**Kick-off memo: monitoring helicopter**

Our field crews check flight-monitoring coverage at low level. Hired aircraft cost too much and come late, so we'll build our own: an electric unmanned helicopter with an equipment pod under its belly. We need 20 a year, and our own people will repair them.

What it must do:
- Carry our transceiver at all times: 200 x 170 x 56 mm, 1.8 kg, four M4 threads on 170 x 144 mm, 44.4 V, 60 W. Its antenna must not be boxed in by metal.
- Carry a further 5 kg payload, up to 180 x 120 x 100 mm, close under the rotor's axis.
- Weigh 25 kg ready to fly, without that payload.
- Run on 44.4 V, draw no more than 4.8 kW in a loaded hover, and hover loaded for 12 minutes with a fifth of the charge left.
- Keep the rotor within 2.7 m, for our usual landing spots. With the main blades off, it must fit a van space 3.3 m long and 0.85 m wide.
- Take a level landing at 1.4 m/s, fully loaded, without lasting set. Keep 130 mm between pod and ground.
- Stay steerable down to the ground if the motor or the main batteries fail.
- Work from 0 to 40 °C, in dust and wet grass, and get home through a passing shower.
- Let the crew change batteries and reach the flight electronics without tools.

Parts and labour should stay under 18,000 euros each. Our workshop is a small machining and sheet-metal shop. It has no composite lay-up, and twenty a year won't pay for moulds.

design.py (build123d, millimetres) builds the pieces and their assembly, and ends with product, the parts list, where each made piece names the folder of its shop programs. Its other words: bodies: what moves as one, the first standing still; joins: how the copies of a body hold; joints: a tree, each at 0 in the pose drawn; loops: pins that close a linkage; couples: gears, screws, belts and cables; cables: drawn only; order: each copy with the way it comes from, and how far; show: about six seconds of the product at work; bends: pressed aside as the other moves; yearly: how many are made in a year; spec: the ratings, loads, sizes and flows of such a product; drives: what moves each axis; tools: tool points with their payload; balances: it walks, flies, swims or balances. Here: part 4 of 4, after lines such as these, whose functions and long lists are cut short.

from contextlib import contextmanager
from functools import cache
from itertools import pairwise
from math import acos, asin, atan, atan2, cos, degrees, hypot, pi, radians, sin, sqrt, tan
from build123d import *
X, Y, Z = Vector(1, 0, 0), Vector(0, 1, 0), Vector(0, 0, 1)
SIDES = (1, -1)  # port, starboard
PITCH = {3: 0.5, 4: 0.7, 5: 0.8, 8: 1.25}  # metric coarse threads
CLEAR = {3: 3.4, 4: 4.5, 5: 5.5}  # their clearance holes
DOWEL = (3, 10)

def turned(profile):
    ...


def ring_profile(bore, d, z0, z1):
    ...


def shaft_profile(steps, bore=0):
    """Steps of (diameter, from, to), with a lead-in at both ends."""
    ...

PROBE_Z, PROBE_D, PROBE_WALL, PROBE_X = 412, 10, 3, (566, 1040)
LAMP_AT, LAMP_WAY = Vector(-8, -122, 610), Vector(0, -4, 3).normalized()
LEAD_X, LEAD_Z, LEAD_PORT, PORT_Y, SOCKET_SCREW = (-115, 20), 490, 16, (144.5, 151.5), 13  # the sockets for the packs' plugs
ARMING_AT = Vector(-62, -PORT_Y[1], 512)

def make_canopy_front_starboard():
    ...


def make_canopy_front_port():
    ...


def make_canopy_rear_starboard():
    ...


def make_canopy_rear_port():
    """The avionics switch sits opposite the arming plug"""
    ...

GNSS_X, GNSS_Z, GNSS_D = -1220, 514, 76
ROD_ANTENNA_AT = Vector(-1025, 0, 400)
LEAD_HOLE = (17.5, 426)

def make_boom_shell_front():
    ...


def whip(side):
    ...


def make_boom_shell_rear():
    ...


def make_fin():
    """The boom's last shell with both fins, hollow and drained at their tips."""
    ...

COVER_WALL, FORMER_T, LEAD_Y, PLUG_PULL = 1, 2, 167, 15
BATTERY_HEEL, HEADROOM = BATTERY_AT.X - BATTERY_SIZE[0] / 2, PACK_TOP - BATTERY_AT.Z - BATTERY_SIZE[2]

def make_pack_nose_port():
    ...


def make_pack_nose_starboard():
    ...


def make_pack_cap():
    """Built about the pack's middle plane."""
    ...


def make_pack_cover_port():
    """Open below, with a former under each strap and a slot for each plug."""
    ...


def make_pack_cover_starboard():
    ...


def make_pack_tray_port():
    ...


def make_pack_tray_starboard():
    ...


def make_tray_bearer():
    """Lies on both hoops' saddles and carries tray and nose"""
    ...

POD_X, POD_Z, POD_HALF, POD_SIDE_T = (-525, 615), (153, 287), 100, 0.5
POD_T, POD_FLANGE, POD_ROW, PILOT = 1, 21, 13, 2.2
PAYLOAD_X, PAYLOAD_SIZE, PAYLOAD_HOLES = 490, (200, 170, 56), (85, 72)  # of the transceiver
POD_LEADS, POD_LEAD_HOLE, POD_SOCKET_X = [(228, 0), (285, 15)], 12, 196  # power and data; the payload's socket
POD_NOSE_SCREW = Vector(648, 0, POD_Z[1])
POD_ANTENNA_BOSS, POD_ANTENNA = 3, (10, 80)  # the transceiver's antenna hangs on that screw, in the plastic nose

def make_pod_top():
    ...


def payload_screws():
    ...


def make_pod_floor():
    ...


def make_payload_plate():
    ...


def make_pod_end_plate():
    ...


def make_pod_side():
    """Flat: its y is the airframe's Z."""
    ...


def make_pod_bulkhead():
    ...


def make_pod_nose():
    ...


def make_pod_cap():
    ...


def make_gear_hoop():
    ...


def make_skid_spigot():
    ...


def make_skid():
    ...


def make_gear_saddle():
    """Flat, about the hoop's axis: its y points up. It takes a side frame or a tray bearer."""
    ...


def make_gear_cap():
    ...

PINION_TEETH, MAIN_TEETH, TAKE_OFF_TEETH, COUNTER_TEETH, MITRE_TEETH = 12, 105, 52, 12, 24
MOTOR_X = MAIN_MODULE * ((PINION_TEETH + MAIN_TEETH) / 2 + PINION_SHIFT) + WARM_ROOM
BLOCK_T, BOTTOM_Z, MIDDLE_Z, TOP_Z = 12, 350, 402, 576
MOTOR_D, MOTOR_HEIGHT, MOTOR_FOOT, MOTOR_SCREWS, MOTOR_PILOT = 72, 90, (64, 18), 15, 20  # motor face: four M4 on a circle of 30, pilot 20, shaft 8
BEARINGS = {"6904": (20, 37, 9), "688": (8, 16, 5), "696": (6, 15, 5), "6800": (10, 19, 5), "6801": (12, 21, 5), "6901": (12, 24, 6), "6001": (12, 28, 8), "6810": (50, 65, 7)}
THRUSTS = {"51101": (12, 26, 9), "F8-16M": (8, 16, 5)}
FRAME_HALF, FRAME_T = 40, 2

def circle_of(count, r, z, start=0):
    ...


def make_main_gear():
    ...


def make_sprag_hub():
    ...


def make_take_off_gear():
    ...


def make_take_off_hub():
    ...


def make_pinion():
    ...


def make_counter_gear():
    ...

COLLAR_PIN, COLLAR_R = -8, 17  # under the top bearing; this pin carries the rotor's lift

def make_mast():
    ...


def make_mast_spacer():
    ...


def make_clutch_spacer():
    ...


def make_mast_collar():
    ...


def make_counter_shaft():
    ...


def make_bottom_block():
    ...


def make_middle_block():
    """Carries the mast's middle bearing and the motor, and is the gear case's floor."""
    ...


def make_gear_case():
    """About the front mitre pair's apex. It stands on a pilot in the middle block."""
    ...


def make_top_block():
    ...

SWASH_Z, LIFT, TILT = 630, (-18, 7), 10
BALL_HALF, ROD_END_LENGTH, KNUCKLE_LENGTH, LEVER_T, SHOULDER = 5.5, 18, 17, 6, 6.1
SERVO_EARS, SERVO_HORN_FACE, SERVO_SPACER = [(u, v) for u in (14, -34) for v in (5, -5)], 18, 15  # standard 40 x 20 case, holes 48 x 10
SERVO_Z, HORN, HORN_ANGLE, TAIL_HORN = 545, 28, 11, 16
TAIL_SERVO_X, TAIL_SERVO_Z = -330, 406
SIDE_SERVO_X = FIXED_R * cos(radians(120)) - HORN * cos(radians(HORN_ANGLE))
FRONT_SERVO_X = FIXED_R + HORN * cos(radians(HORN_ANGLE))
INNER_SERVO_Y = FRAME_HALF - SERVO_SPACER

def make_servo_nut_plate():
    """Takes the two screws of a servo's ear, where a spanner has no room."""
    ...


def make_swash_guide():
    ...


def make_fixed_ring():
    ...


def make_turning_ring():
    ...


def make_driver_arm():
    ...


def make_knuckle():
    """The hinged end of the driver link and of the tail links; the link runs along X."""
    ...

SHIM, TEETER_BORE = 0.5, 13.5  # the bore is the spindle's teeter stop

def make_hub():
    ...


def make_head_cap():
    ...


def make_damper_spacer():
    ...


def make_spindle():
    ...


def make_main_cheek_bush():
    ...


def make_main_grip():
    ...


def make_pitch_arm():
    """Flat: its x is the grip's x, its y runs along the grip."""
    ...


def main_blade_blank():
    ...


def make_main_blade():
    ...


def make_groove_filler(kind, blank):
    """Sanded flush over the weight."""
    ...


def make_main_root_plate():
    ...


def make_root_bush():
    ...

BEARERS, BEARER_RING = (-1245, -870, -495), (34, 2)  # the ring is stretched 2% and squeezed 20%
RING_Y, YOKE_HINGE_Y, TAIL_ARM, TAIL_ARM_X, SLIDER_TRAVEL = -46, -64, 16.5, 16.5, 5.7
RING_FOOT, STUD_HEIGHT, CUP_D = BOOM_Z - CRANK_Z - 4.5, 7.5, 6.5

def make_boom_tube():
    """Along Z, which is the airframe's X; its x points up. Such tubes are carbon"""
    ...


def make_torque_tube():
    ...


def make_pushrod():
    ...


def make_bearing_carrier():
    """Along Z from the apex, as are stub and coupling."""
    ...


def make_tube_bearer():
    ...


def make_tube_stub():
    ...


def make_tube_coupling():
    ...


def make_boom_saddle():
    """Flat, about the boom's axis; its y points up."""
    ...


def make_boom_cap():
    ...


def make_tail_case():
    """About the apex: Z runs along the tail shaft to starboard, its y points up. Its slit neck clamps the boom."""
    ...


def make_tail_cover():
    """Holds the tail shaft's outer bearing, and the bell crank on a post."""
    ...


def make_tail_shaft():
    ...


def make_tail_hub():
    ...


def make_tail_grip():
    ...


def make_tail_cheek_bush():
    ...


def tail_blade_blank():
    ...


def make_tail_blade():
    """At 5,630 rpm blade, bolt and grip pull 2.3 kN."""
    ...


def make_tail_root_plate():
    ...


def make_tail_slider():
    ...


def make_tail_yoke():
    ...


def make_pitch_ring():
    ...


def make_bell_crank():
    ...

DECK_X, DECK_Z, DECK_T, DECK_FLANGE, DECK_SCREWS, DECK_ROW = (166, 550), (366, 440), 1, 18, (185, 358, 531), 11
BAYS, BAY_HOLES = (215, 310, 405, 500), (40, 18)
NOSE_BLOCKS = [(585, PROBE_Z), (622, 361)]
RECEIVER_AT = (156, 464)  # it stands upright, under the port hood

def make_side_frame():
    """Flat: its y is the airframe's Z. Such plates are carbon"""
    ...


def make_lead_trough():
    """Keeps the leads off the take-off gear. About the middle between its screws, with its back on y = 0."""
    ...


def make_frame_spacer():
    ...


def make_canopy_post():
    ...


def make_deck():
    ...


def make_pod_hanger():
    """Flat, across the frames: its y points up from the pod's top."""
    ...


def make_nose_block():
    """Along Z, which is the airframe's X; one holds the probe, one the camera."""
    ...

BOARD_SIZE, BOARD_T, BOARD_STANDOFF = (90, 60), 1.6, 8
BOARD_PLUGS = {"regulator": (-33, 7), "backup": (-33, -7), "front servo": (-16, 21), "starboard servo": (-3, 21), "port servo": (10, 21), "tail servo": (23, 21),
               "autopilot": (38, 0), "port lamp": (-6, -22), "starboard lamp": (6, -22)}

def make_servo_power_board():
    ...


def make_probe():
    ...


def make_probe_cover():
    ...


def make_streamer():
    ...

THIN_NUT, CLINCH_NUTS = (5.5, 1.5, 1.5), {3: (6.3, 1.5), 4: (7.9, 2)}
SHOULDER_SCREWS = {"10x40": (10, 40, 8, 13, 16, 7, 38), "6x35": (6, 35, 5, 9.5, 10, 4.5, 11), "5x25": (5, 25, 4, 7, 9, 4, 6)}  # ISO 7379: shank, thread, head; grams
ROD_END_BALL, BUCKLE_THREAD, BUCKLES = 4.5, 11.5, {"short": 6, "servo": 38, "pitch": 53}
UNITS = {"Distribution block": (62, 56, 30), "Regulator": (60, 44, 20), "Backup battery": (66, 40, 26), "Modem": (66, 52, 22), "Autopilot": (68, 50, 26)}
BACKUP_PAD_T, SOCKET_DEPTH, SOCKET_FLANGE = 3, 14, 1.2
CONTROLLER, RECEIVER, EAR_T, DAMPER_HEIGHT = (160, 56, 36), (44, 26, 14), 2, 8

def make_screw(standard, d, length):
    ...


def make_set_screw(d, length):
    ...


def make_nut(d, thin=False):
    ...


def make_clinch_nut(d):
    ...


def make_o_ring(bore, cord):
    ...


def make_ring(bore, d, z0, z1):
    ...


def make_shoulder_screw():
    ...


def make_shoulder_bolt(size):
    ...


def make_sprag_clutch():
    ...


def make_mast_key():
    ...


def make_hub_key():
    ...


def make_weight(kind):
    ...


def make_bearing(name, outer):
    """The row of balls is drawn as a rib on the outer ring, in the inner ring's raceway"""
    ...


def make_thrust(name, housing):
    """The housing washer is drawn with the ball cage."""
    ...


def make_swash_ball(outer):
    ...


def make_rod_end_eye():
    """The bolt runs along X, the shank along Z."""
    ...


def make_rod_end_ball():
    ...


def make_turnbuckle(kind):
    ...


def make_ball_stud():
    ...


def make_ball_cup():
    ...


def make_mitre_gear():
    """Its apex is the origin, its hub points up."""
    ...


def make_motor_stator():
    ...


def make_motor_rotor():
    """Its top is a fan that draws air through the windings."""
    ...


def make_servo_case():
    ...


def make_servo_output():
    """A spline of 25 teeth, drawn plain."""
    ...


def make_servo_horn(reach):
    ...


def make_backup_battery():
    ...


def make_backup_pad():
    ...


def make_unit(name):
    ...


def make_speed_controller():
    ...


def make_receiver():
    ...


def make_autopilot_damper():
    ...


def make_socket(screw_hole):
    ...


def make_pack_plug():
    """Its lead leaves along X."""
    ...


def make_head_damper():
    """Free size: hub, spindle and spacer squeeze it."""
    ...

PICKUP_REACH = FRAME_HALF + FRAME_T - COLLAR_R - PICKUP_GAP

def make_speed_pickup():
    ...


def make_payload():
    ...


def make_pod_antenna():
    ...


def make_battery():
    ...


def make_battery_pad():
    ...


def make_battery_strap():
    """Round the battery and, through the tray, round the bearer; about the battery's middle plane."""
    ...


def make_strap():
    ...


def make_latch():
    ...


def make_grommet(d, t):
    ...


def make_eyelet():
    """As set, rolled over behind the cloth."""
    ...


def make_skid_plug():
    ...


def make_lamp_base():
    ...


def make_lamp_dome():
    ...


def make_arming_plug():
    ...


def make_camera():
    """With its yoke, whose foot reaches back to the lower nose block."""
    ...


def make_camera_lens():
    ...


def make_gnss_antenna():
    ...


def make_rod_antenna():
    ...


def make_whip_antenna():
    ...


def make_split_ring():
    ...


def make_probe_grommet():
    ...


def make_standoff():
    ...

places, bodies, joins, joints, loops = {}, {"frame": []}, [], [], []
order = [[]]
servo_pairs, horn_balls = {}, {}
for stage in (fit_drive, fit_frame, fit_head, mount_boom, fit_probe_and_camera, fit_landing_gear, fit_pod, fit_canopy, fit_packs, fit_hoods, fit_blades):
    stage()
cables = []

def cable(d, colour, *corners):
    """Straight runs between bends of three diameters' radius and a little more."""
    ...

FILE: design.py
def from_board(plug, rise):
    x, y = BOARD_PLUGS[plug]
    return (BAYS[2] + x, y, DECK_Z[0] + BOARD_STANDOFF + BOARD_T), (BAYS[2] + x, y, rise)


def out_and_up(plug, y, z):
    """From the board, through the frame's window and up its outside."""
    end, (x, v, rise) = from_board(plug, 400)
    return end, (x, v, rise), (x, y, rise), (x, y, z)

def lay_power():
    block_y, block_z, controller_y, controller_z = UNITS["Distribution block"][1] / 2, DECK_Z[0] + 20, CONTROLLER[1] / 2, DECK_Z[1] + 15
    for s in SIDES:
        for x, (back, start, level), y, down, colour in zip(LEAD_X, ((-175, 235, 410), (-65, 212, 385)), (104, 116), (212, 230), ("black", "red")):
            cable(6.5, colour, (BATTERY_HEEL, s * start, level), (back, s * start, level), (back, s * LEAD_Y, level), (x, s * LEAD_Y, level), (x, s * LEAD_Y, LEAD_Z - 16))
            cable(6.5, colour, (x, s * (PORT_Y[1] - SOCKET_DEPTH), LEAD_Z), (x, s * y, LEAD_Z), (down, s * y, LEAD_Z), (down, s * y, block_z), (down, s * block_y, block_z))
    x, y, z = ARMING_AT + Y * 22
    cable(6.5, "red", (192, -block_y, block_z), (192, -82, block_z), (150, -82, 440), (150, -82, z), (x - 5, -82, z), (x - 5, y, z))
    cable(6.5, "red", (x + 5, y, z), (x + 5, -98, z), (260, -98, z), (260, -98, controller_z), (260, -controller_y, controller_z))
    cable(6.5, "black", (192, block_y, block_z), (192, 75, block_z), (192, 75, 432), (250, 75, controller_z), (250, controller_y, controller_z))
    for k, colour in zip((-1, 0, 1), ("blue", "yellow", "red")):
        start, lane, end = 244 + 8 * k, -61 - 7 * k, MOTOR_X - 8 * k
        cable(6.5, colour, (start, -controller_y, controller_z), (start, lane, controller_z), (end, lane, 427), (end, -sqrt((MOTOR_FOOT[0] / 2) ** 2 - (5 * k) ** 2), 427))
    cable(4, "black", (BAYS[0] + UNITS["Distribution block"][0] / 2, 0, 378), (BAYS[1] - UNITS["Regulator"][0] / 2, 0, 378))
    end, over = from_board("regulator", 405)
    cable(5, "black", (325, UNITS["Regulator"][1] / 2, 382), (325, 56, 382), (over[0], 56, 405), over, end)
    end, over = from_board("backup", 413)
    cable(5, "black", (BAYS[3], UNITS["Backup battery"][1] / 2, 382), (BAYS[3], 82, 382), (430, 82, z), (x - 5, 82, z), (x - 5, -y, z))
    cable(5, "black", (x + 5, -y, z), (x + 5, 98, z), (330, 98, z), (over[0], 98, 413), over, end)
    x = POD_LEADS[0][0]
    cable(5, "black", (x, 0, DECK_Z[0]), (x, 0, 185), (PAYLOAD_X - PAYLOAD_SIZE[0] / 2, 0, 185))
    cable(5, "black", (POD_SOCKET_X, 0, DECK_Z[0]), (POD_SOCKET_X, 0, POD_Z[1] - POD_T + SOCKET_DEPTH))


def lay_servo_leads():
    lane, case_end = FRAME_HALF + 9, SIDE_SERVO_X - 30
    x, y = FRONT_SERVO_X + 20, INNER_SERVO_Y + 27
    cable(3.2, "black", *out_and_up("front servo", 70, 518), (160, 66, SERVO_Z), (x, 66, SERVO_Z), (x, y, SERVO_Z))
    for plug, z, turn, s in (("port servo", 516, -150, 1), ("starboard servo", 512, -160, -1)):
        cable(3.2, "black", *out_and_up(plug, lane, z), (-125, lane, z), (turn, lane, SERVO_Z), (turn, s * 22, SERVO_Z), (case_end, s * 22, SERVO_Z))
    x = TAIL_SERVO_X - 15
    cable(3.2, "black", *out_and_up("tail servo", lane + 5, 508), (-280, lane + 5, 508), (x, 68, 450), (x, 68, TAIL_SERVO_Z), (x, y, TAIL_SERVO_Z))
    for s, plug in ((1, "port lamp"), (-1, "starboard lamp")):
        lamp = [Vector(p.X, -s * p.Y, p.Z) for p in (LAMP_AT - LAMP_WAY * 6, LAMP_AT - LAMP_WAY * 26)]
        cable(2.5, "black", *out_and_up(plug, -56, 530), (300, s * 100, 560), (60, s * 100, 590), *lamp[::-1])


def lay_signal_leads():
    (length, width, height), x, floor = UNITS["Autopilot"], BAYS[3], DECK_Z[1] + DAMPER_HEIGHT
    z, top, lane, modem, modem_z = floor + 16, floor + height, FRAME_HALF + 9, UNITS["Modem"], DECK_Z[1] + 14
    cable(4, "black", *from_board("autopilot", 408), (436, -lane, 408), (452, -lane, z), (452, 0, z), (x - length / 2, 0, z))
    cable(2.5, "black", (x - 20, -width / 2, z), (x - 20, -66, z), (320, -66, z - 6), (320, -CONTROLLER[1] / 2, z - 6))
    cable(3, "black", (x - length / 2, 14, z), (459, 14, z), (445, 14, modem_z), (BAYS[2] + modem[0] / 2, 14, modem_z))
    cable(3, "black", (640, 0, NOSE_BLOCKS[1][1] - 9), (640, 0, 380), (575, 0, 380), (575, -60, 380), (560, -60, 440), (425, -60, modem_z), (425, -modem[1] / 2, modem_z))
    cable(4, "blue", (PROBE_X[0] + 12, 0, PROBE_Z), (553, 0, PROBE_Z), (553, 0, z), (x + length / 2, 0, z))  # sealed into the probe's bore
    u, v = POD_LEADS[1]
    cable(4, "black", (PAYLOAD_X - PAYLOAD_SIZE[0] / 2, v, 195), (u, v, 195), (u, v, 353), (557, v, 353), (557, v, z), (x + length / 2, v, z))
    feed = POD_NOSE_SCREW - Z * (POD_ANTENNA_BOSS + POD_ANTENNA[1])
    cable(3, "black", feed, (feed.X, 0, 182), (PAYLOAD_X + PAYLOAD_SIZE[0] / 2, 0, 182))
    w = TOP_Z + COLLAR_PIN
    cable(2.5, "black", (0, FRAME_HALF + FRAME_T + 6, w), (0, 60, w), (200, 60, w), (x + 20, 60, 505), (x + 20, 15, 505), (x + 20, 15, top))
    u, w = RECEIVER_AT
    cable(2.5, "black", (u + 7, lane, w + RECEIVER[0] / 2), (u + 7, lane, 497), (330, lane, 497), (350, 62, 488), (x - 20, 62, 488), (x - 20, 15, 488), (x - 20, 15, top))
    y, level = LEAD_HOLE
    cable(3, "black", (GNSS_X, 0, GNSS_Z - 8), (GNSS_X, 0, 484), (-1170, 0, 484), (-1120, 25, 468), (-1060, 25, 440), (-1000, y, level + 2), (-450, y, level + 2), (-395, 60, 455),
          (-330, 60, 504), (x, 60, 504), (x, 15, 504), (x, 15, top))
    u, _, w = ROD_ANTENNA_AT + Z * 9
    cable(3, "black", (u + 5, 0, w), (-1000, 0, w), (-972, -y, level + 2), (-450, -y, level + 2), (-395, -lane, 455), (-330, -lane, 504), (385, -lane, 504),
          (385, -lane, modem_z), (385, -modem[1] / 2, modem_z))
    for s, way_round in ((1, [(-450, y, level - 2.5), (-400, 58, 395)]), (-1, [(-460, -y, level - 2.5), (-440, -y, 402), (-405, 56, 382)])):
        spot, way = whip(s)
        z, rise, over, drop = 374 + 6 * s, -177 - 3 * s, 502 + 2 * s, RECEIVER_AT[0] - 5.5 + 2.5 * s  # up behind the gears, through the trough and down
        cable(1.5, "black", spot - way * 8, spot - way * 17, (-660, s * y, level - 2.5), *way_round, (-300, 58, z), (-240, lane, z),
              (rise, lane, z), (rise, lane, over), (drop, lane, over), (drop, lane, RECEIVER_AT[1] + RECEIVER[0] / 2))


for stage in (lay_power, lay_servo_leads, lay_signal_leads):
    stage()

# ---------------------------------------------------------------- pieces
GREEN, BLACK, DARK, GREY = "#9bb92b paint", "black paint", "#34312f anodised aluminium", "#a9a4a0 paint"
BLADE = "#b9b4ae paint"
ALUMINIUM, STRONG, SHEET, SHAFT = "aluminium 6061-T6", "aluminium 7075-T6", "aluminium 5052-H32", "hardened shaft steel"
MADE = [
    ("PA12", GREEN, ["Boom shell front", "Boom shell rear", "Fin", "Pack nose port", "Pack nose starboard", "Pack cap"]),
    ("PA12", GREEN, [f"Canopy {end} {side}" for end in ("front", "rear") for side in ("port", "starboard")]),
    ("PA12", "#1b1b1d paint", ["Pack cover port", "Pack cover starboard", "Lead trough"]),
    ("PA12", GREY, ["Pod nose", "Pod cap"]),
    (SHEET, GREEN, ["Pack tray port", "Pack tray starboard"]),
    (SHEET, BLACK, ["Pod top", "Pod floor", "Pod side", "Pod bulkhead", "Deck"]),
    ("aluminium 6061-T4", BLACK, ["Skid"]),
    (ALUMINIUM, BLACK, ["Skid spigot", "Probe", "Payload plate"]),
    (STRONG, BLACK, ["Gear hoop"]),
    (ALUMINIUM, DARK, ["Side frame", "Tray bearer", "Gear saddle", "Gear cap", "Boom saddle", "Boom cap", "Bottom block", "Middle block", "Gear case", "Top block", "Nose block",
                       "Frame spacer", "Canopy post", "Boom tube", "Torque tube", "Pushrod", "Bearing carrier", "Tube bearer", "Head cap", "Mast spacer", "Clutch spacer",
                       "Servo nut plate", "Pod hanger", "Pod end plate"]),
    (STRONG, DARK, ["Hub", "Main grip", "Pitch arm", "Fixed ring", "Turning ring", "Swash guide", "Driver arm", "Knuckle", "Sprag hub", "Take-off hub", "Mast collar",
                    "Tail case", "Tail cover", "Tail grip", "Tail yoke", "Pitch ring", "Bell crank", "Main cheek bush", "Tail cheek bush"]),
    (ALUMINIUM, "aluminium", ["Probe cover", "Root bush"]),
    (SHAFT, "ground steel", ["Mast", "Spindle", "Counter shaft", "Tail shaft"]),
    ("alloy steel 42CrMo4", "blackened steel", ["Pinion", "Counter gear", "Tube stub", "Tube coupling", "Tail hub", "Damper spacer"]),
    ("acetal (POM)", "black plastic", ["Main gear", "Take-off gear"]),
    ("phosphor bronze", "bronze", ["Tail slider"]),
    ("spruce", BLADE, ["Main blade", "Tail blade"]),
    (STRONG, BLADE, ["Main root plate", "Tail root plate"]),
    ("fabric", "#b01820 fabric", ["Streamer"]),
    ("FR4", "green", ["Servo power board"])]


def thread(d, start, end, male=False):
    return {"male": male, "d": d, "pitch": PITCH[d], "from": tuple(start), "to": tuple(end)}


def unit(name, grams, finish="black plastic", material="aluminium", threads=(), **more):
    return {"bought": name, "grams": grams, "finish": finish, "material": material, **({"threads": list(threads)} if threads else {}), **more}


def steel(name, grams, threads=()):
    return unit(name, grams, "steel", "steel", threads)


MOTOR = "brushless outrunner motor 72 x 90 with cooling fan, 330 rpm/V, 44.4 V, 6 kW, 8 kW peak, shaft 8"
CYCLIC_SERVO, TAIL_SERVO = "brushless servo 40 x 20, steel gears, sealed, 8.4 V 6 A, 4.5 N m", "brushless tail servo 40 x 20, sealed, 8.4 V 6 A, 2 N m"
LAMP, CAMERA = "LED strobe and position lamp 8.4 V 2 W", "pilot's camera on a yoke, 8.4 V 2 W"
pieces = {name: {"folder": name.lower().replace(" ", "_").replace("-", "_"), "material": material, "finish": finish, **({"inside": BLACK} if name.startswith(("Canopy f", "Canopy r")) else {})}
          for material, finish, names in MADE for name in names}
for name in places:
    kind, _, size = name.rpartition(" ")
    if standard := {"Cap screw": "ISO4762", "Button screw": "ISO7380", "Set screw": "ISO4026", "Tapping screw": "TAPPING", "Lock nut": "ISO10511", "Thin nut": "ISO4035", "Clinch nut": "CLINCH", "O-ring": "ORING", "Stud": "ROD", "Washer": "ISO7089",
                    "Dowel pin": "ISO2338"}.get(kind):
        pieces[name] = {"bought": f"{standard} {size}"}
        if kind == "Tapping screw":
            pieces[name]["finish"] = "zinc steel"
    elif kind == "Spring pin":
        pieces[name] = steel(f"spring pin ISO 8752 {size}", round(0.004 * int(size[0]) ** 2 * int(size[2:]), 1))
for name, (bore, d, width) in BEARINGS.items():
    for ring, share in (("inner", 0.3), ("outer", 0.7)):
        pieces[f"Bearing {name} {ring}"] = (steel(f"ball bearing {name} ZZ, {bore} x {d} x {width}", {"6904": 37, "6810": 52}[name] * share)
                                            if name in ("6904", "6810") else {"bought": f"BEARING {name}"})
for name, (bore, d, height) in THRUSTS.items():
    for washer, share in (("housing", 0.6), ("shaft", 0.4)):
        pieces[f"Thrust {name} {washer} washer"] = steel(f"axial ball bearing {bore} x {d} x {height}", {"51101": 22, "F8-16M": 4}[name] * share)
for size, (_, length, d, reach, _, _, grams) in SHOULDER_SCREWS.items():
    pieces[f"Shoulder screw {size}"] = steel(f"shoulder screw {size}, M{d}, class 12.9", grams, [thread(d, -Z * length, -Z * (length + reach), True)]) | {"finish": "blackened steel"}
for hand in ("", " left-hand"):
    name = f"rod end M3{hand}, female, wide ball, tilts 30 deg"
    pieces["Rod end" + hand] = unit(name, 3, "blackened steel", "steel", [thread(3, Z * ROD_END_LENGTH, Z * (ROD_END_LENGTH - 9.5))])
    pieces["Rod end ball" + hand] = steel(name, 2)
for kind, length in BUCKLES.items():
    pieces[f"Turnbuckle {kind}"] = steel(f"turnbuckle M3, right and left hand, {length + 2 * BUCKLE_THREAD:g} long", round(0.14 * length + 1),
                                         [thread(3, Z * s * length / 2, Z * s * (length / 2 + BUCKLE_THREAD), True) for s in SIDES])
for kind, name, reach in (("Cyclic servo", CYCLIC_SERVO, HORN), ("Tail servo", TAIL_SERVO, TAIL_HORN)):
    pieces[f"{kind} case"] = unit(name, 76)
    pieces[f"{kind} output"] = steel(name, 2, [thread(3, Z * 16, Z * 10)])
    pieces[f"{kind} horn"] = unit(f"servo horn, 25 teeth, {reach} long, M3", round(reach / 7), "aluminium", threads=[thread(3, (reach, 0, SERVO_HORN_FACE), (reach, 0, 13))])
pieces |= {
    "Motor stator": unit(MOTOR, 660, "copper", threads=[thread(4, p, p + Z * 10) for p in circle_of(4, MOTOR_SCREWS, 0, 45)]),
    "Motor rotor": unit(MOTOR, 490, "blackened steel", "steel"),
    "Sprag clutch": steel("sprag clutch bearing CSK20PP with two keyways, 20 x 47 x 14, 50 N m", 120),
    "Mast key": steel("parallel key DIN 6885 A 6 x 4 x 14", 2.4),
    "Hub key": steel("parallel key DIN 6885 B 3 x 3 x 14", 1),
    "Blade weight": unit("ground tungsten rod 4.8 x 550", 191, "steel", "tungsten"),
    "Tail blade weight": unit("ground tungsten rod 2.4 x 100", 8.7, "steel", "tungsten"),
    "Mitre gear": steel("hardened mitre gear, module 1.25, 24 teeth, bore 8", 35),
    "Swash bearing ball": steel("spherical plain bearing GE25 C, 25 x 42 x 20", 55),
    "Swash bearing outer": steel("spherical plain bearing GE25 C, 25 x 42 x 20", 55),
    "Thin nut M3 left-hand": steel("thin hexagon nut M3, left-hand", 0.3, [thread(3, Z * 0, Z * THIN_NUT[2])]),
    "Ball cup": unit("ball joint 5, M3 stud in a cup for a 6.5 hole", 0.15, material="acetal (POM)"),
    "Ball stud": steel("ball joint 5, M3 stud in a cup for a 6.5 hole", 1, [thread(3, Z * STUD_HEIGHT, Z * (STUD_HEIGHT + 5), True)]),
    "Shoulder screw": steel("shoulder screw 4 x 6, M3", 2, [thread(3, -Z * SHOULDER, -Z * (SHOULDER + 5), True)]),
    "Magnet": {"bought": "MAGNET 4x2"},
    "Main shim": steel("shim ring DIN 988 12 x 16 x 0.5", 0.3),
    "Tail shim": steel("shim ring 8 x 10 x 0.5", 0.1),
    "Head damper": unit("rotor head damper 12 x 22 x 14, 90 Shore A", 5, "black rubber", "rubber"),
    "Servo spacer": unit("aluminium spacer 3.2 x 6 x 15", 1, "aluminium"),
    "Standoff": unit("hexagon standoff M3 x 8, male and female", 1.5, "brass", "brass", [thread(3, Z * BOARD_STANDOFF, Z * 2), thread(3, Z * 0, Z * -5, True)]),
    "Autopilot damper": unit("rubber buffer mount 8 x 8 M3, stud and tapped hole", 2, "black rubber", "rubber", [thread(3, Z * DAMPER_HEIGHT, Z * 3), thread(3, Z * 0, Z * -5, True)]),
    "Speed controller": unit("brushless speed controller with governor, 44.4 V 200 A", 330, "aluminium"),
    "Distribution block": unit("power distribution block 200 A with current sensor and three 10 A fuses", 110, material="PA6"),
    "Regulator": unit("regulator 44.4 V to 8.4 V 30 A", 85),
    "Backup battery": unit("lithium polymer backup battery 2S 7.4 V 2.2 Ah with protection and thermistor", 125, material="ABS"),
    "Modem": unit("telemetry and video modem, sealed, 8.4 V 5 W", 90),
    "Autopilot": unit("autopilot with gyros, barometer, air speed sensor and failure monitor, 8.4 V 3 W", 110),
    "Receiver": unit("radio control receiver 2.4 GHz, two aerials, 8.4 V", 20, material="ABS"),
    "Speed pickup": unit("Hall speed pickup M5, 5 V", 6, "steel", "steel", [thread(5, Z * 0, -Z * PICKUP_REACH, True)]),
    "Pod transceiver": unit("flight monitoring transceiver 44.4 V 60 W", 1800, "aluminium",
                            threads=[thread(4, (x - PAYLOAD_X, y, 0), (x - PAYLOAD_X, y, 9)) for x, y in payload_screws()]),
    "Pod antenna": unit("dipole antenna 2.4 GHz, 10 x 80, M3 mount, with coaxial lead", 12, material="ASA", threads=[thread(3, Z * 0, Z * 7)]),
    "Payload socket": unit("two-pole panel socket, keyed, 60 V 10 A", 6, material="PA6"),
    "Battery": unit("lithium polymer battery 12S 44.4 V 16 Ah, 190 x 78 x 120, with protection, thermistor and balance lead", 4000, material="ABS"),
    "Backup pad": unit("self-adhesive hook and loop pad on foam, 70 x 44 x 3", 3, "black foam", "foam"),
    "Battery pad": unit("self-adhesive non-slip foam pad 112 x 64 x 10", 9, "black foam", "foam"),
    "Battery strap": unit("non-slip hook and loop strap 40 x 550", 22, "black fabric", "fabric"),
    "Groove filler": unit("epoxy resin with microballoons", 4, BLADE, "epoxy resin"),
    "Tail groove filler": unit("epoxy resin with cotton flock", 0.2, BLADE, "epoxy resin"),
    "Strap": unit("hook and loop strap 25 x 650", 16, "#6b605c fabric", "fabric"),
    "Canopy latch": unit("miniature draw latch", 4, material="PA6"),
    "Pack socket": unit("single-pole panel socket with spring contacts, keyed, 120 A", 14, material="PA6"),
    "Pack plug": unit("single-pole right-angle locking plug, keyed, 120 A", 24, material="PA6"),
    "Avionics switch": unit("locking panel switch 30 A with charging and balance socket", 25, material="PA6"),
    "Pod grommet": unit("rubber grommet for a 12 mm hole, 1 mm panel", 0.8, "black rubber", "rubber"),
    "Probe grommet": unit("rubber bush 10 x 13, flanged", 1, "black rubber", "rubber"),
    "Lamp base": unit(LAMP, 12, material="PC"),
    "Lamp dome": unit(LAMP, 6, "#8d7a58 plastic", "PC"),
    "Arming plug": unit("anti-spark arming plug with panel socket, 200 A", 40, material="PA6"),
    "Camera": unit(CAMERA, 60, "#8f8a86 paint"),
    "Camera lens": unit(CAMERA, 1.5, "black glass", "glass"),
    "GNSS antenna": unit("GNSS antenna 76, stud mount", 60, "#3a3028 plastic", "ASA"),
    "Rod antenna": unit("rod antenna 900 MHz, 318 long", 55, material="ASA"),
    "Whip antenna": unit("whip antenna 2.4 GHz, 92 long", 8, material="ASA"),
    "Split ring": steel("split ring 20 x 1.2", 0.5),
    "Eyelet": unit("eyelet 4 x 5", 0.3, "brass", "brass", set=True),
    "Skid plug": unit("ribbed tube end plug for tube 18 x 1.5", 1.2, material="TPE")}


LOW_LIFT, HIGH_LIFT, CYCLIC = -13, 2.5, 8  # collective pitch from -3 to 15 degrees, with full cyclic


def controls(rotor, collective, pitch, roll, yaw):
    return {"main rotor": rotor, "swash lift": collective, "swash.tilt": pitch, "swash.lean": roll, "tail slider": yaw, "teeter": 0}


def copies(name, shape):
    return [place * shape for place in places[name]]


if __name__ == "__main__":
    assembly = Compound(children=[
        *copies("Middle block", make_middle_block()),  # Middle block
        *copies("Pinion", make_pinion()),  # Pinion
        *copies("Mast", make_mast()),  # Mast
        *copies("Sprag hub", make_sprag_hub()),  # Sprag hub
        *copies("Main gear", make_main_gear()),  # Main gear
        *copies("Mast spacer", make_mast_spacer()),  # Mast spacer
        *copies("Bottom block", make_bottom_block()),  # Bottom block
        *copies("Counter shaft", make_counter_shaft()),  # Counter shaft
        *copies("Counter gear", make_counter_gear()),  # Counter gear
        *copies("Take-off hub", make_take_off_hub()),  # Take-off hub
        *copies("Take-off gear", make_take_off_gear()),  # Take-off gear
        *copies("Mast collar", make_mast_collar()),  # Mast collar
        *copies("Top block", make_top_block()),  # Top block
        *copies("Swash guide", make_swash_guide()),  # Swash guide
        *copies("Side frame", make_side_frame()),  # Side frame
        *copies("Canopy post", make_canopy_post()),  # Canopy post
        *copies("Servo nut plate", make_servo_nut_plate()),  # Servo nut plate
        *copies("Lead trough", make_lead_trough()),  # Lead trough
        *copies("Frame spacer", make_frame_spacer()),  # Frame spacer
        *copies("Boom saddle", make_boom_saddle()),  # Boom saddle
        *copies("Nose block", make_nose_block()),  # Nose block
        *copies("Gear saddle", make_gear_saddle()),  # Gear saddle
        *copies("Pod hanger", make_pod_hanger()),  # Pod hanger
        *copies("Deck", make_deck()),  # Deck
        *copies("Servo power board", make_servo_power_board()),  # Servo power board
        *copies("Fixed ring", make_fixed_ring()),  # Fixed ring
        *copies("Turning ring", make_turning_ring()),  # Turning ring
        *copies("Driver arm", make_driver_arm()),  # Driver arm
        *copies("Knuckle", make_knuckle()),  # Knuckle
        *copies("Hub", make_hub()),  # Hub
        *copies("Spindle", make_spindle()),  # Spindle
        *copies("Damper spacer", make_damper_spacer()),  # Damper spacer
        *copies("Main grip", make_main_grip()),  # Main grip
        *copies("Pitch arm", make_pitch_arm()),  # Pitch arm
        *copies("Head cap", make_head_cap()),  # Head cap
        *copies("Boom tube", make_boom_tube()),  # Boom tube
        *copies("Torque tube", make_torque_tube()),  # Torque tube
        *copies("Tube bearer", make_tube_bearer()),  # Tube bearer
        *copies("Bearing carrier", make_bearing_carrier()),  # Bearing carrier
        *copies("Tube stub", make_tube_stub()),  # Tube stub
        *copies("Boom shell front", make_boom_shell_front()),  # Boom shell front
        *copies("Boom shell rear", make_boom_shell_rear()),  # Boom shell rear
        *copies("Fin", make_fin()),  # Fin
        *copies("Pushrod", make_pushrod()),  # Pushrod
        *copies("Bell crank", make_bell_crank()),  # Bell crank
        *copies("Tail case", make_tail_case()),  # Tail case
        *copies("Tail shaft", make_tail_shaft()),  # Tail shaft
        *copies("Tail cover", make_tail_cover()),  # Tail cover
        *copies("Tail slider", make_tail_slider()),  # Tail slider
        *copies("Pitch ring", make_pitch_ring()),  # Pitch ring
        *copies("Tail yoke", make_tail_yoke()),  # Tail yoke
        *copies("Tail hub", make_tail_hub()),  # Tail hub
        *copies("Tail grip", make_tail_grip()),  # Tail grip
        *copies("Boom cap", make_boom_cap()),  # Boom cap
        *copies("Probe", make_probe()),  # Probe
        *copies("Skid", make_skid()),  # Skid
        *copies("Gear hoop", make_gear_hoop()),  # Gear hoop
        *copies("Gear cap", make_gear_cap()),  # Gear cap
        *copies("Pod top", make_pod_top()),  # Pod top
        *copies("Pod bulkhead", make_pod_bulkhead()),  # Pod bulkhead
        *copies("Pod floor", make_pod_floor()),  # Pod floor
        *copies("Pod nose", make_pod_nose()),  # Pod nose
        *copies("Pod cap", make_pod_cap()),  # Pod cap
        *copies("Pod side", make_pod_side()),  # Pod side
        *copies("Canopy rear port", make_canopy_rear_port()),  # Canopy rear port
        *copies("Canopy front port", make_canopy_front_port()),  # Canopy front port
        *copies("Canopy rear starboard", make_canopy_rear_starboard()),  # Canopy rear starboard
        *copies("Canopy front starboard", make_canopy_front_starboard()),  # Canopy front starboard
        *copies("Probe cover", make_probe_cover()),  # Probe cover
        *copies("Streamer", make_streamer()),  # Streamer
        *copies("Tray bearer", make_tray_bearer()),  # Tray bearer
        *copies("Pack tray port", make_pack_tray_port()),  # Pack tray port
        *copies("Pack nose port", make_pack_nose_port()),  # Pack nose port
        *copies("Pack cap", make_pack_cap()),  # Pack cap
        *copies("Pack cover port", make_pack_cover_port()),  # Pack cover port
        *copies("Pack tray starboard", make_pack_tray_starboard()),  # Pack tray starboard
        *copies("Pack nose starboard", make_pack_nose_starboard()),  # Pack nose starboard
        *copies("Pack cover starboard", make_pack_cover_starboard()),  # Pack cover starboard
        *copies("Main blade", make_main_blade()),  # Main blade
        *copies("Root bush", make_root_bush()),  # Root bush
        *copies("Main root plate", make_main_root_plate()),  # Main root plate
        *copies("Tail blade", make_tail_blade()),  # Tail blade
        *copies("Tail root plate", make_tail_root_plate()),  # Tail root plate
        *copies("Gear case", make_gear_case()),  # Gear case
        *copies("Clutch spacer", make_clutch_spacer()),  # Clutch spacer
        *copies("Tube coupling", make_tube_coupling()),  # Tube coupling
        *copies("Skid spigot", make_skid_spigot()),  # Skid spigot
        *copies("Payload plate", make_payload_plate()),  # Payload plate
        *copies("Pod end plate", make_pod_end_plate()),  # Pod end plate
        *copies("Main cheek bush", make_main_cheek_bush()),  # Main cheek bush
        *copies("Tail cheek bush", make_tail_cheek_bush()),  # Tail cheek bush
        *copies("Bearing 6904 inner", make_bearing("6904", False)),  # Bearing 6904 inner
        *copies("Bearing 6904 outer", make_bearing("6904", True)),  # Bearing 6904 outer
        *copies("Bearing 696 inner", make_bearing("696", False)),  # Bearing 696 inner
        *copies("Bearing 696 outer", make_bearing("696", True)),  # Bearing 696 outer
        *copies("Speed pickup", make_speed_pickup()),  # Speed pickup
        *copies("Motor stator", make_motor_stator()),  # Motor stator
        *copies("Motor rotor", make_motor_rotor()),  # Motor rotor
        *copies("Cap screw M4x20", make_screw("ISO4762", 4, 20)),  # Cap screw M4x20
        *copies("Spring pin 3x16", make_ring(1.8, 3, -8, 8)),  # Spring pin 3x16
        *copies("Sprag clutch", make_sprag_clutch()),  # Sprag clutch
        *copies("Button screw M4x12", make_screw("ISO7380", 4, 12)),  # Button screw M4x12
        *copies("Magnet", turned(ring_profile(0, 4, 0, 2))),  # Magnet
        *copies("Bearing 688 inner", make_bearing("688", False)),  # Bearing 688 inner
        *copies("Bearing 688 outer", make_bearing("688", True)),  # Bearing 688 outer
        *copies("Mitre gear", make_mitre_gear()),  # Mitre gear
        *copies("Spring pin 3x18", make_ring(1.8, 3, -9, 9)),  # Spring pin 3x18
        *copies("Spring pin 4x30", make_ring(2.4, 4, -15, 15)),  # Spring pin 4x30
        *copies("Button screw M3x12", make_screw("ISO7380", 3, 12)),  # Button screw M3x12
        *copies("Button screw M4x8", make_screw("ISO7380", 4, 8)),  # Button screw M4x8
        *copies("Cyclic servo case", make_servo_case()),  # Cyclic servo case
        *copies("Cyclic servo output", make_servo_output()),  # Cyclic servo output
        *copies("Button screw M3x10", make_screw("ISO7380", 3, 10)),  # Button screw M3x10
        *copies("Cyclic servo horn", make_servo_horn(HORN)),  # Cyclic servo horn
        *copies("Button screw M3x6", make_screw("ISO7380", 3, 6)),  # Button screw M3x6
        *copies("Servo spacer", make_ring(3.2, 6, 0, SERVO_SPACER)),  # Servo spacer
        *copies("Button screw M3x25", make_screw("ISO7380", 3, 25)),  # Button screw M3x25
        *copies("Tail servo case", make_servo_case()),  # Tail servo case
        *copies("Tail servo output", make_servo_output()),  # Tail servo output
        *copies("Tail servo horn", make_servo_horn(TAIL_HORN)),  # Tail servo horn
        *copies("Receiver", make_receiver()),  # Receiver
        *copies("Lock nut M3", make_nut(3)),  # Lock nut M3
        *copies("Clinch nut M4", make_clinch_nut(4)),  # Clinch nut M4
        *copies("Lock nut M4", make_nut(4)),  # Lock nut M4
        *copies("Clinch nut M3", make_clinch_nut(3)),  # Clinch nut M3
        *copies("Distribution block", make_unit("Distribution block")),  # Distribution block
        *copies("Regulator", make_unit("Regulator")),  # Regulator
        *copies("Modem", make_unit("Modem")),  # Modem
        *copies("Backup pad", make_backup_pad()),  # Backup pad
        *copies("Backup battery", make_backup_battery()),  # Backup battery
        *copies("Speed controller", make_speed_controller()),  # Speed controller
        *copies("Standoff", make_standoff()),  # Standoff
        *copies("Autopilot damper", make_autopilot_damper()),  # Autopilot damper
        *copies("Autopilot", make_unit("Autopilot")),  # Autopilot
        *copies("Button screw M3x8", make_screw("ISO7380", 3, 8)),  # Button screw M3x8
        *copies("Swash bearing outer", make_swash_ball(True)),  # Swash bearing outer
        *copies("Swash bearing ball", make_swash_ball(False)),  # Swash bearing ball
        *copies("Bearing 6810 inner", make_bearing("6810", False)),  # Bearing 6810 inner
        *copies("Bearing 6810 outer", make_bearing("6810", True)),  # Bearing 6810 outer
        *copies("Shoulder screw", make_shoulder_screw()),  # Shoulder screw
        *copies("Turnbuckle short", make_turnbuckle("short")),  # Turnbuckle short
        *copies("Thin nut M3", make_nut(3, thin=True)),  # Thin nut M3
        *copies("Rod end", make_rod_end_eye()),  # Rod end
        *copies("Rod end ball", make_rod_end_ball()),  # Rod end ball
        *copies("Cap screw M3x16", make_screw("ISO4762", 3, 16)),  # Cap screw M3x16
        *copies("Turnbuckle servo", make_turnbuckle("servo")),  # Turnbuckle servo
        *copies("Cap screw M3x20", make_screw("ISO4762", 3, 20)),  # Cap screw M3x20
        *copies("Head damper", make_head_damper()),  # Head damper
        *copies("Bearing 6901 inner", make_bearing("6901", False)),  # Bearing 6901 inner
        *copies("Bearing 6901 outer", make_bearing("6901", True)),  # Bearing 6901 outer
        *copies("Thrust 51101 housing washer", make_thrust("51101", True)),  # Thrust 51101 housing washer
        *copies("Thrust 51101 shaft washer", make_thrust("51101", False)),  # Thrust 51101 shaft washer
        *copies("Main shim", make_ring(12.05, 16, 0, SHIM)),  # Main shim
        *copies("Bearing 6001 inner", make_bearing("6001", False)),  # Bearing 6001 inner
        *copies("Bearing 6001 outer", make_bearing("6001", True)),  # Bearing 6001 outer
        *copies("Washer M8", make_ring(8.4, 16, 0, 1.6)),  # Washer M8
        *copies("Cap screw M8x16", make_screw("ISO4762", 8, 16)),  # Cap screw M8x16
        *copies("Cap screw M4x16", make_screw("ISO4762", 4, 16)),  # Cap screw M4x16
        *copies("Button screw M4x10", make_screw("ISO7380", 4, 10)),  # Button screw M4x10
        *copies("Lock nut M5", make_nut(5)),  # Lock nut M5
        *copies("Turnbuckle pitch", make_turnbuckle("pitch")),  # Turnbuckle pitch
        *copies("O-ring 34x2", make_o_ring(*BEARER_RING)),  # O-ring 34x2
        *copies("Bearing 6801 inner", make_bearing("6801", False)),  # Bearing 6801 inner
        *copies("Bearing 6801 outer", make_bearing("6801", True)),  # Bearing 6801 outer
        *copies("Whip antenna", make_whip_antenna()),  # Whip antenna
        *copies("GNSS antenna", make_gnss_antenna()),  # GNSS antenna
        *copies("Rod antenna", make_rod_antenna()),  # Rod antenna
        *copies("Stud M3x20", turned(ring_profile(0, 3, -20, 0))),  # Stud M3x20
        *copies("Tail shim", make_ring(8.05, 10, 0, SHIM)),  # Tail shim
        *copies("Ball stud", make_ball_stud()),  # Ball stud
        *copies("Ball cup", make_ball_cup()),  # Ball cup
        *copies("Cap screw M4x25", make_screw("ISO4762", 4, 25)),  # Cap screw M4x25
        *copies("Set screw M3x4", make_set_screw(3, 4)),  # Set screw M3x4
        *copies("Camera", make_camera()),  # Camera
        *copies("Camera lens", make_camera_lens()),  # Camera lens
        *copies("Skid plug", make_skid_plug()),  # Skid plug
        *copies("Button screw M4x25", make_screw("ISO7380", 4, 25)),  # Button screw M4x25
        *copies("Pod grommet", make_grommet(POD_LEAD_HOLE, POD_T)),  # Pod grommet
        *copies("Pod transceiver", make_payload()),  # Pod transceiver
        *copies("Tapping screw 2.9x6.5", make_screw("TAPPING", 2.9, 6.5)),  # Tapping screw 2.9x6.5
        *copies("Tapping screw 2.9x9.5", make_screw("TAPPING", 2.9, 9.5)),  # Tapping screw 2.9x9.5
        *copies("Lamp base", make_lamp_base()),  # Lamp base
        *copies("Lamp dome", make_lamp_dome()),  # Lamp dome
        *copies("Arming plug", make_arming_plug()),  # Arming plug
        *copies("Tapping screw 2.2x6.5", make_screw("TAPPING", 2.2, 6.5)),  # Tapping screw 2.2x6.5
        *copies("Canopy latch", make_latch()),  # Canopy latch
        *copies("Probe grommet", make_probe_grommet()),  # Probe grommet
        *copies("Eyelet", make_eyelet()),  # Eyelet
        *copies("Split ring", make_split_ring()),  # Split ring
        *copies("Battery pad", make_battery_pad()),  # Battery pad
        *copies("Battery", make_battery()),  # Battery
        *copies("Battery strap", make_battery_strap()),  # Battery strap
        *copies("Strap", make_strap()),  # Strap
        *copies("Dowel pin 3x10", turned(shaft_profile([(DOWEL[0], 0, DOWEL[1])]))),  # Dowel pin 3x10
        *copies("Mast key", make_mast_key()),  # Mast key
        *copies("Hub key", make_hub_key()),  # Hub key
        *copies("Thin nut M3 left-hand", make_nut(3, thin=True)),  # Thin nut M3 left-hand
        *copies("Rod end left-hand", make_rod_end_eye()),  # Rod end left-hand
        *copies("Rod end ball left-hand", make_rod_end_ball()),  # Rod end ball left-hand
        *copies("Spring pin 3x14", make_ring(1.8, 3, -7, 7)),  # Spring pin 3x14
        *copies("Spring pin 4x20", make_ring(2.4, 4, -10, 10)),  # Spring pin 4x20
        *copies("Bearing 6800 inner", make_bearing("6800", False)),  # Bearing 6800 inner
        *copies("Bearing 6800 outer", make_bearing("6800", True)),  # Bearing 6800 outer
        *copies("Thrust F8-16M housing washer", make_thrust("F8-16M", True)),  # Thrust F8-16M housing washer
        *copies("Thrust F8-16M shaft washer", make_thrust("F8-16M", False)),  # Thrust F8-16M shaft washer
        *copies("Washer M5", make_ring(5.3, 10, 0, 1)),  # Washer M5
        *copies("Cap screw M5x10", make_screw("ISO4762", 5, 10)),  # Cap screw M5x10
        *copies("Payload socket", make_socket(CLEAR[3])),  # Payload socket
        *copies("Pod antenna", make_pod_antenna()),  # Pod antenna
        *copies("Pack socket", make_socket(2.4)),  # Pack socket
        *copies("Pack plug", make_pack_plug()),  # Pack plug
        *copies("Avionics switch", make_arming_plug()),  # Avionics switch
        *copies("Blade weight", make_weight("Main")),  # Blade weight
        *copies("Tail blade weight", make_weight("Tail")),  # Tail blade weight
        *copies("Groove filler", make_groove_filler("Main", main_blade_blank())),  # Groove filler
        *copies("Tail groove filler", make_groove_filler("Tail", tail_blade_blank())),  # Tail groove filler
        *copies("Shoulder screw 10x40", make_shoulder_bolt("10x40")),  # Shoulder screw 10x40
        *copies("Shoulder screw 6x35", make_shoulder_bolt("6x35")),  # Shoulder screw 6x35
        *copies("Shoulder screw 5x25", make_shoulder_bolt("5x25")),  # Shoulder screw 5x25
        *copies("Lock nut M8", make_nut(8)),  # Lock nut M8
    ])

product = {
    "name": "Electric unmanned helicopter with belly pod",
    "yearly": 20,
    "pieces": pieces,
    "bodies": bodies,
    "joins": joins,
    "joints": joints,
    "loops": loops,
    "couples": [
        {"follows": "motor", "drive": "main rotor", "ratio": -MAIN_TEETH / PINION_TEETH, "between": ["Pinion-1", "Main gear-1"]},
        {"follows": "counter shaft", "drive": "main rotor", "ratio": -TAKE_OFF_TEETH / COUNTER_TEETH, "between": ["Counter gear-1", "Take-off gear-1"]},
        {"follows": "torque tube", "drive": "counter shaft", "ratio": -1, "between": ["Mitre gear-2", "Mitre gear-1"]},
        {"follows": "tail rotor", "drive": "torque tube", "ratio": 1, "between": ["Mitre gear-4", "Mitre gear-3"]}],
    "drives": [
        {"joint": "main rotor", "by": ["Motor stator-1", "Motor rotor-1"], "rated": 38, "peak": 48, "speed": 1250 * 6},  # the hover takes 27 N m, and 31 with the payload
        *[{"joint": name, "by": pair, **({"rated": 0.7, "peak": 2, "speed": 1000} if name == "tail servo" else {"rated": 1.5, "peak": 4.5, "speed": 450})} for name, pair in servo_pairs.items()]],
    "tools": [{"on": "Payload plate-1", "at": (0, 0, sum(POD_Z) / 2), "payload_kg": 5}],
    "bends": [[f"Head damper-{k}", "Spindle-1"] for k in (1, 2)],
    "balances": True,
    "cables": cables,
    "order": order[0],
    "show": [
        {"move": controls(0, LIFT[0], 0, 0, SLIDER_TRAVEL), "seconds": 0.6},
        {"move": controls(0, LOW_LIFT, CYCLIC, 0, -SLIDER_TRAVEL), "seconds": 0.6},
        {"move": controls(0, LOW_LIFT, 0, CYCLIC, 0), "seconds": 0.5},
        {"move": controls(-360, LOW_LIFT, -CYCLIC, 0, 2), "seconds": 1.7, "steady": True},
        {"move": controls(-720, HIGH_LIFT, 0, -CYCLIC, 0), "seconds": 1.4, "steady": True},
        {"move": controls(-1080, HIGH_LIFT, CYCLIC, 0, 0), "seconds": 1.2, "steady": True},
        {"move": controls(-1080, 0, 0, 0, 0), "seconds": 0.4}],
    "spec": {"grams": 25000, "volts": 44.4, "watts": 4800},
}
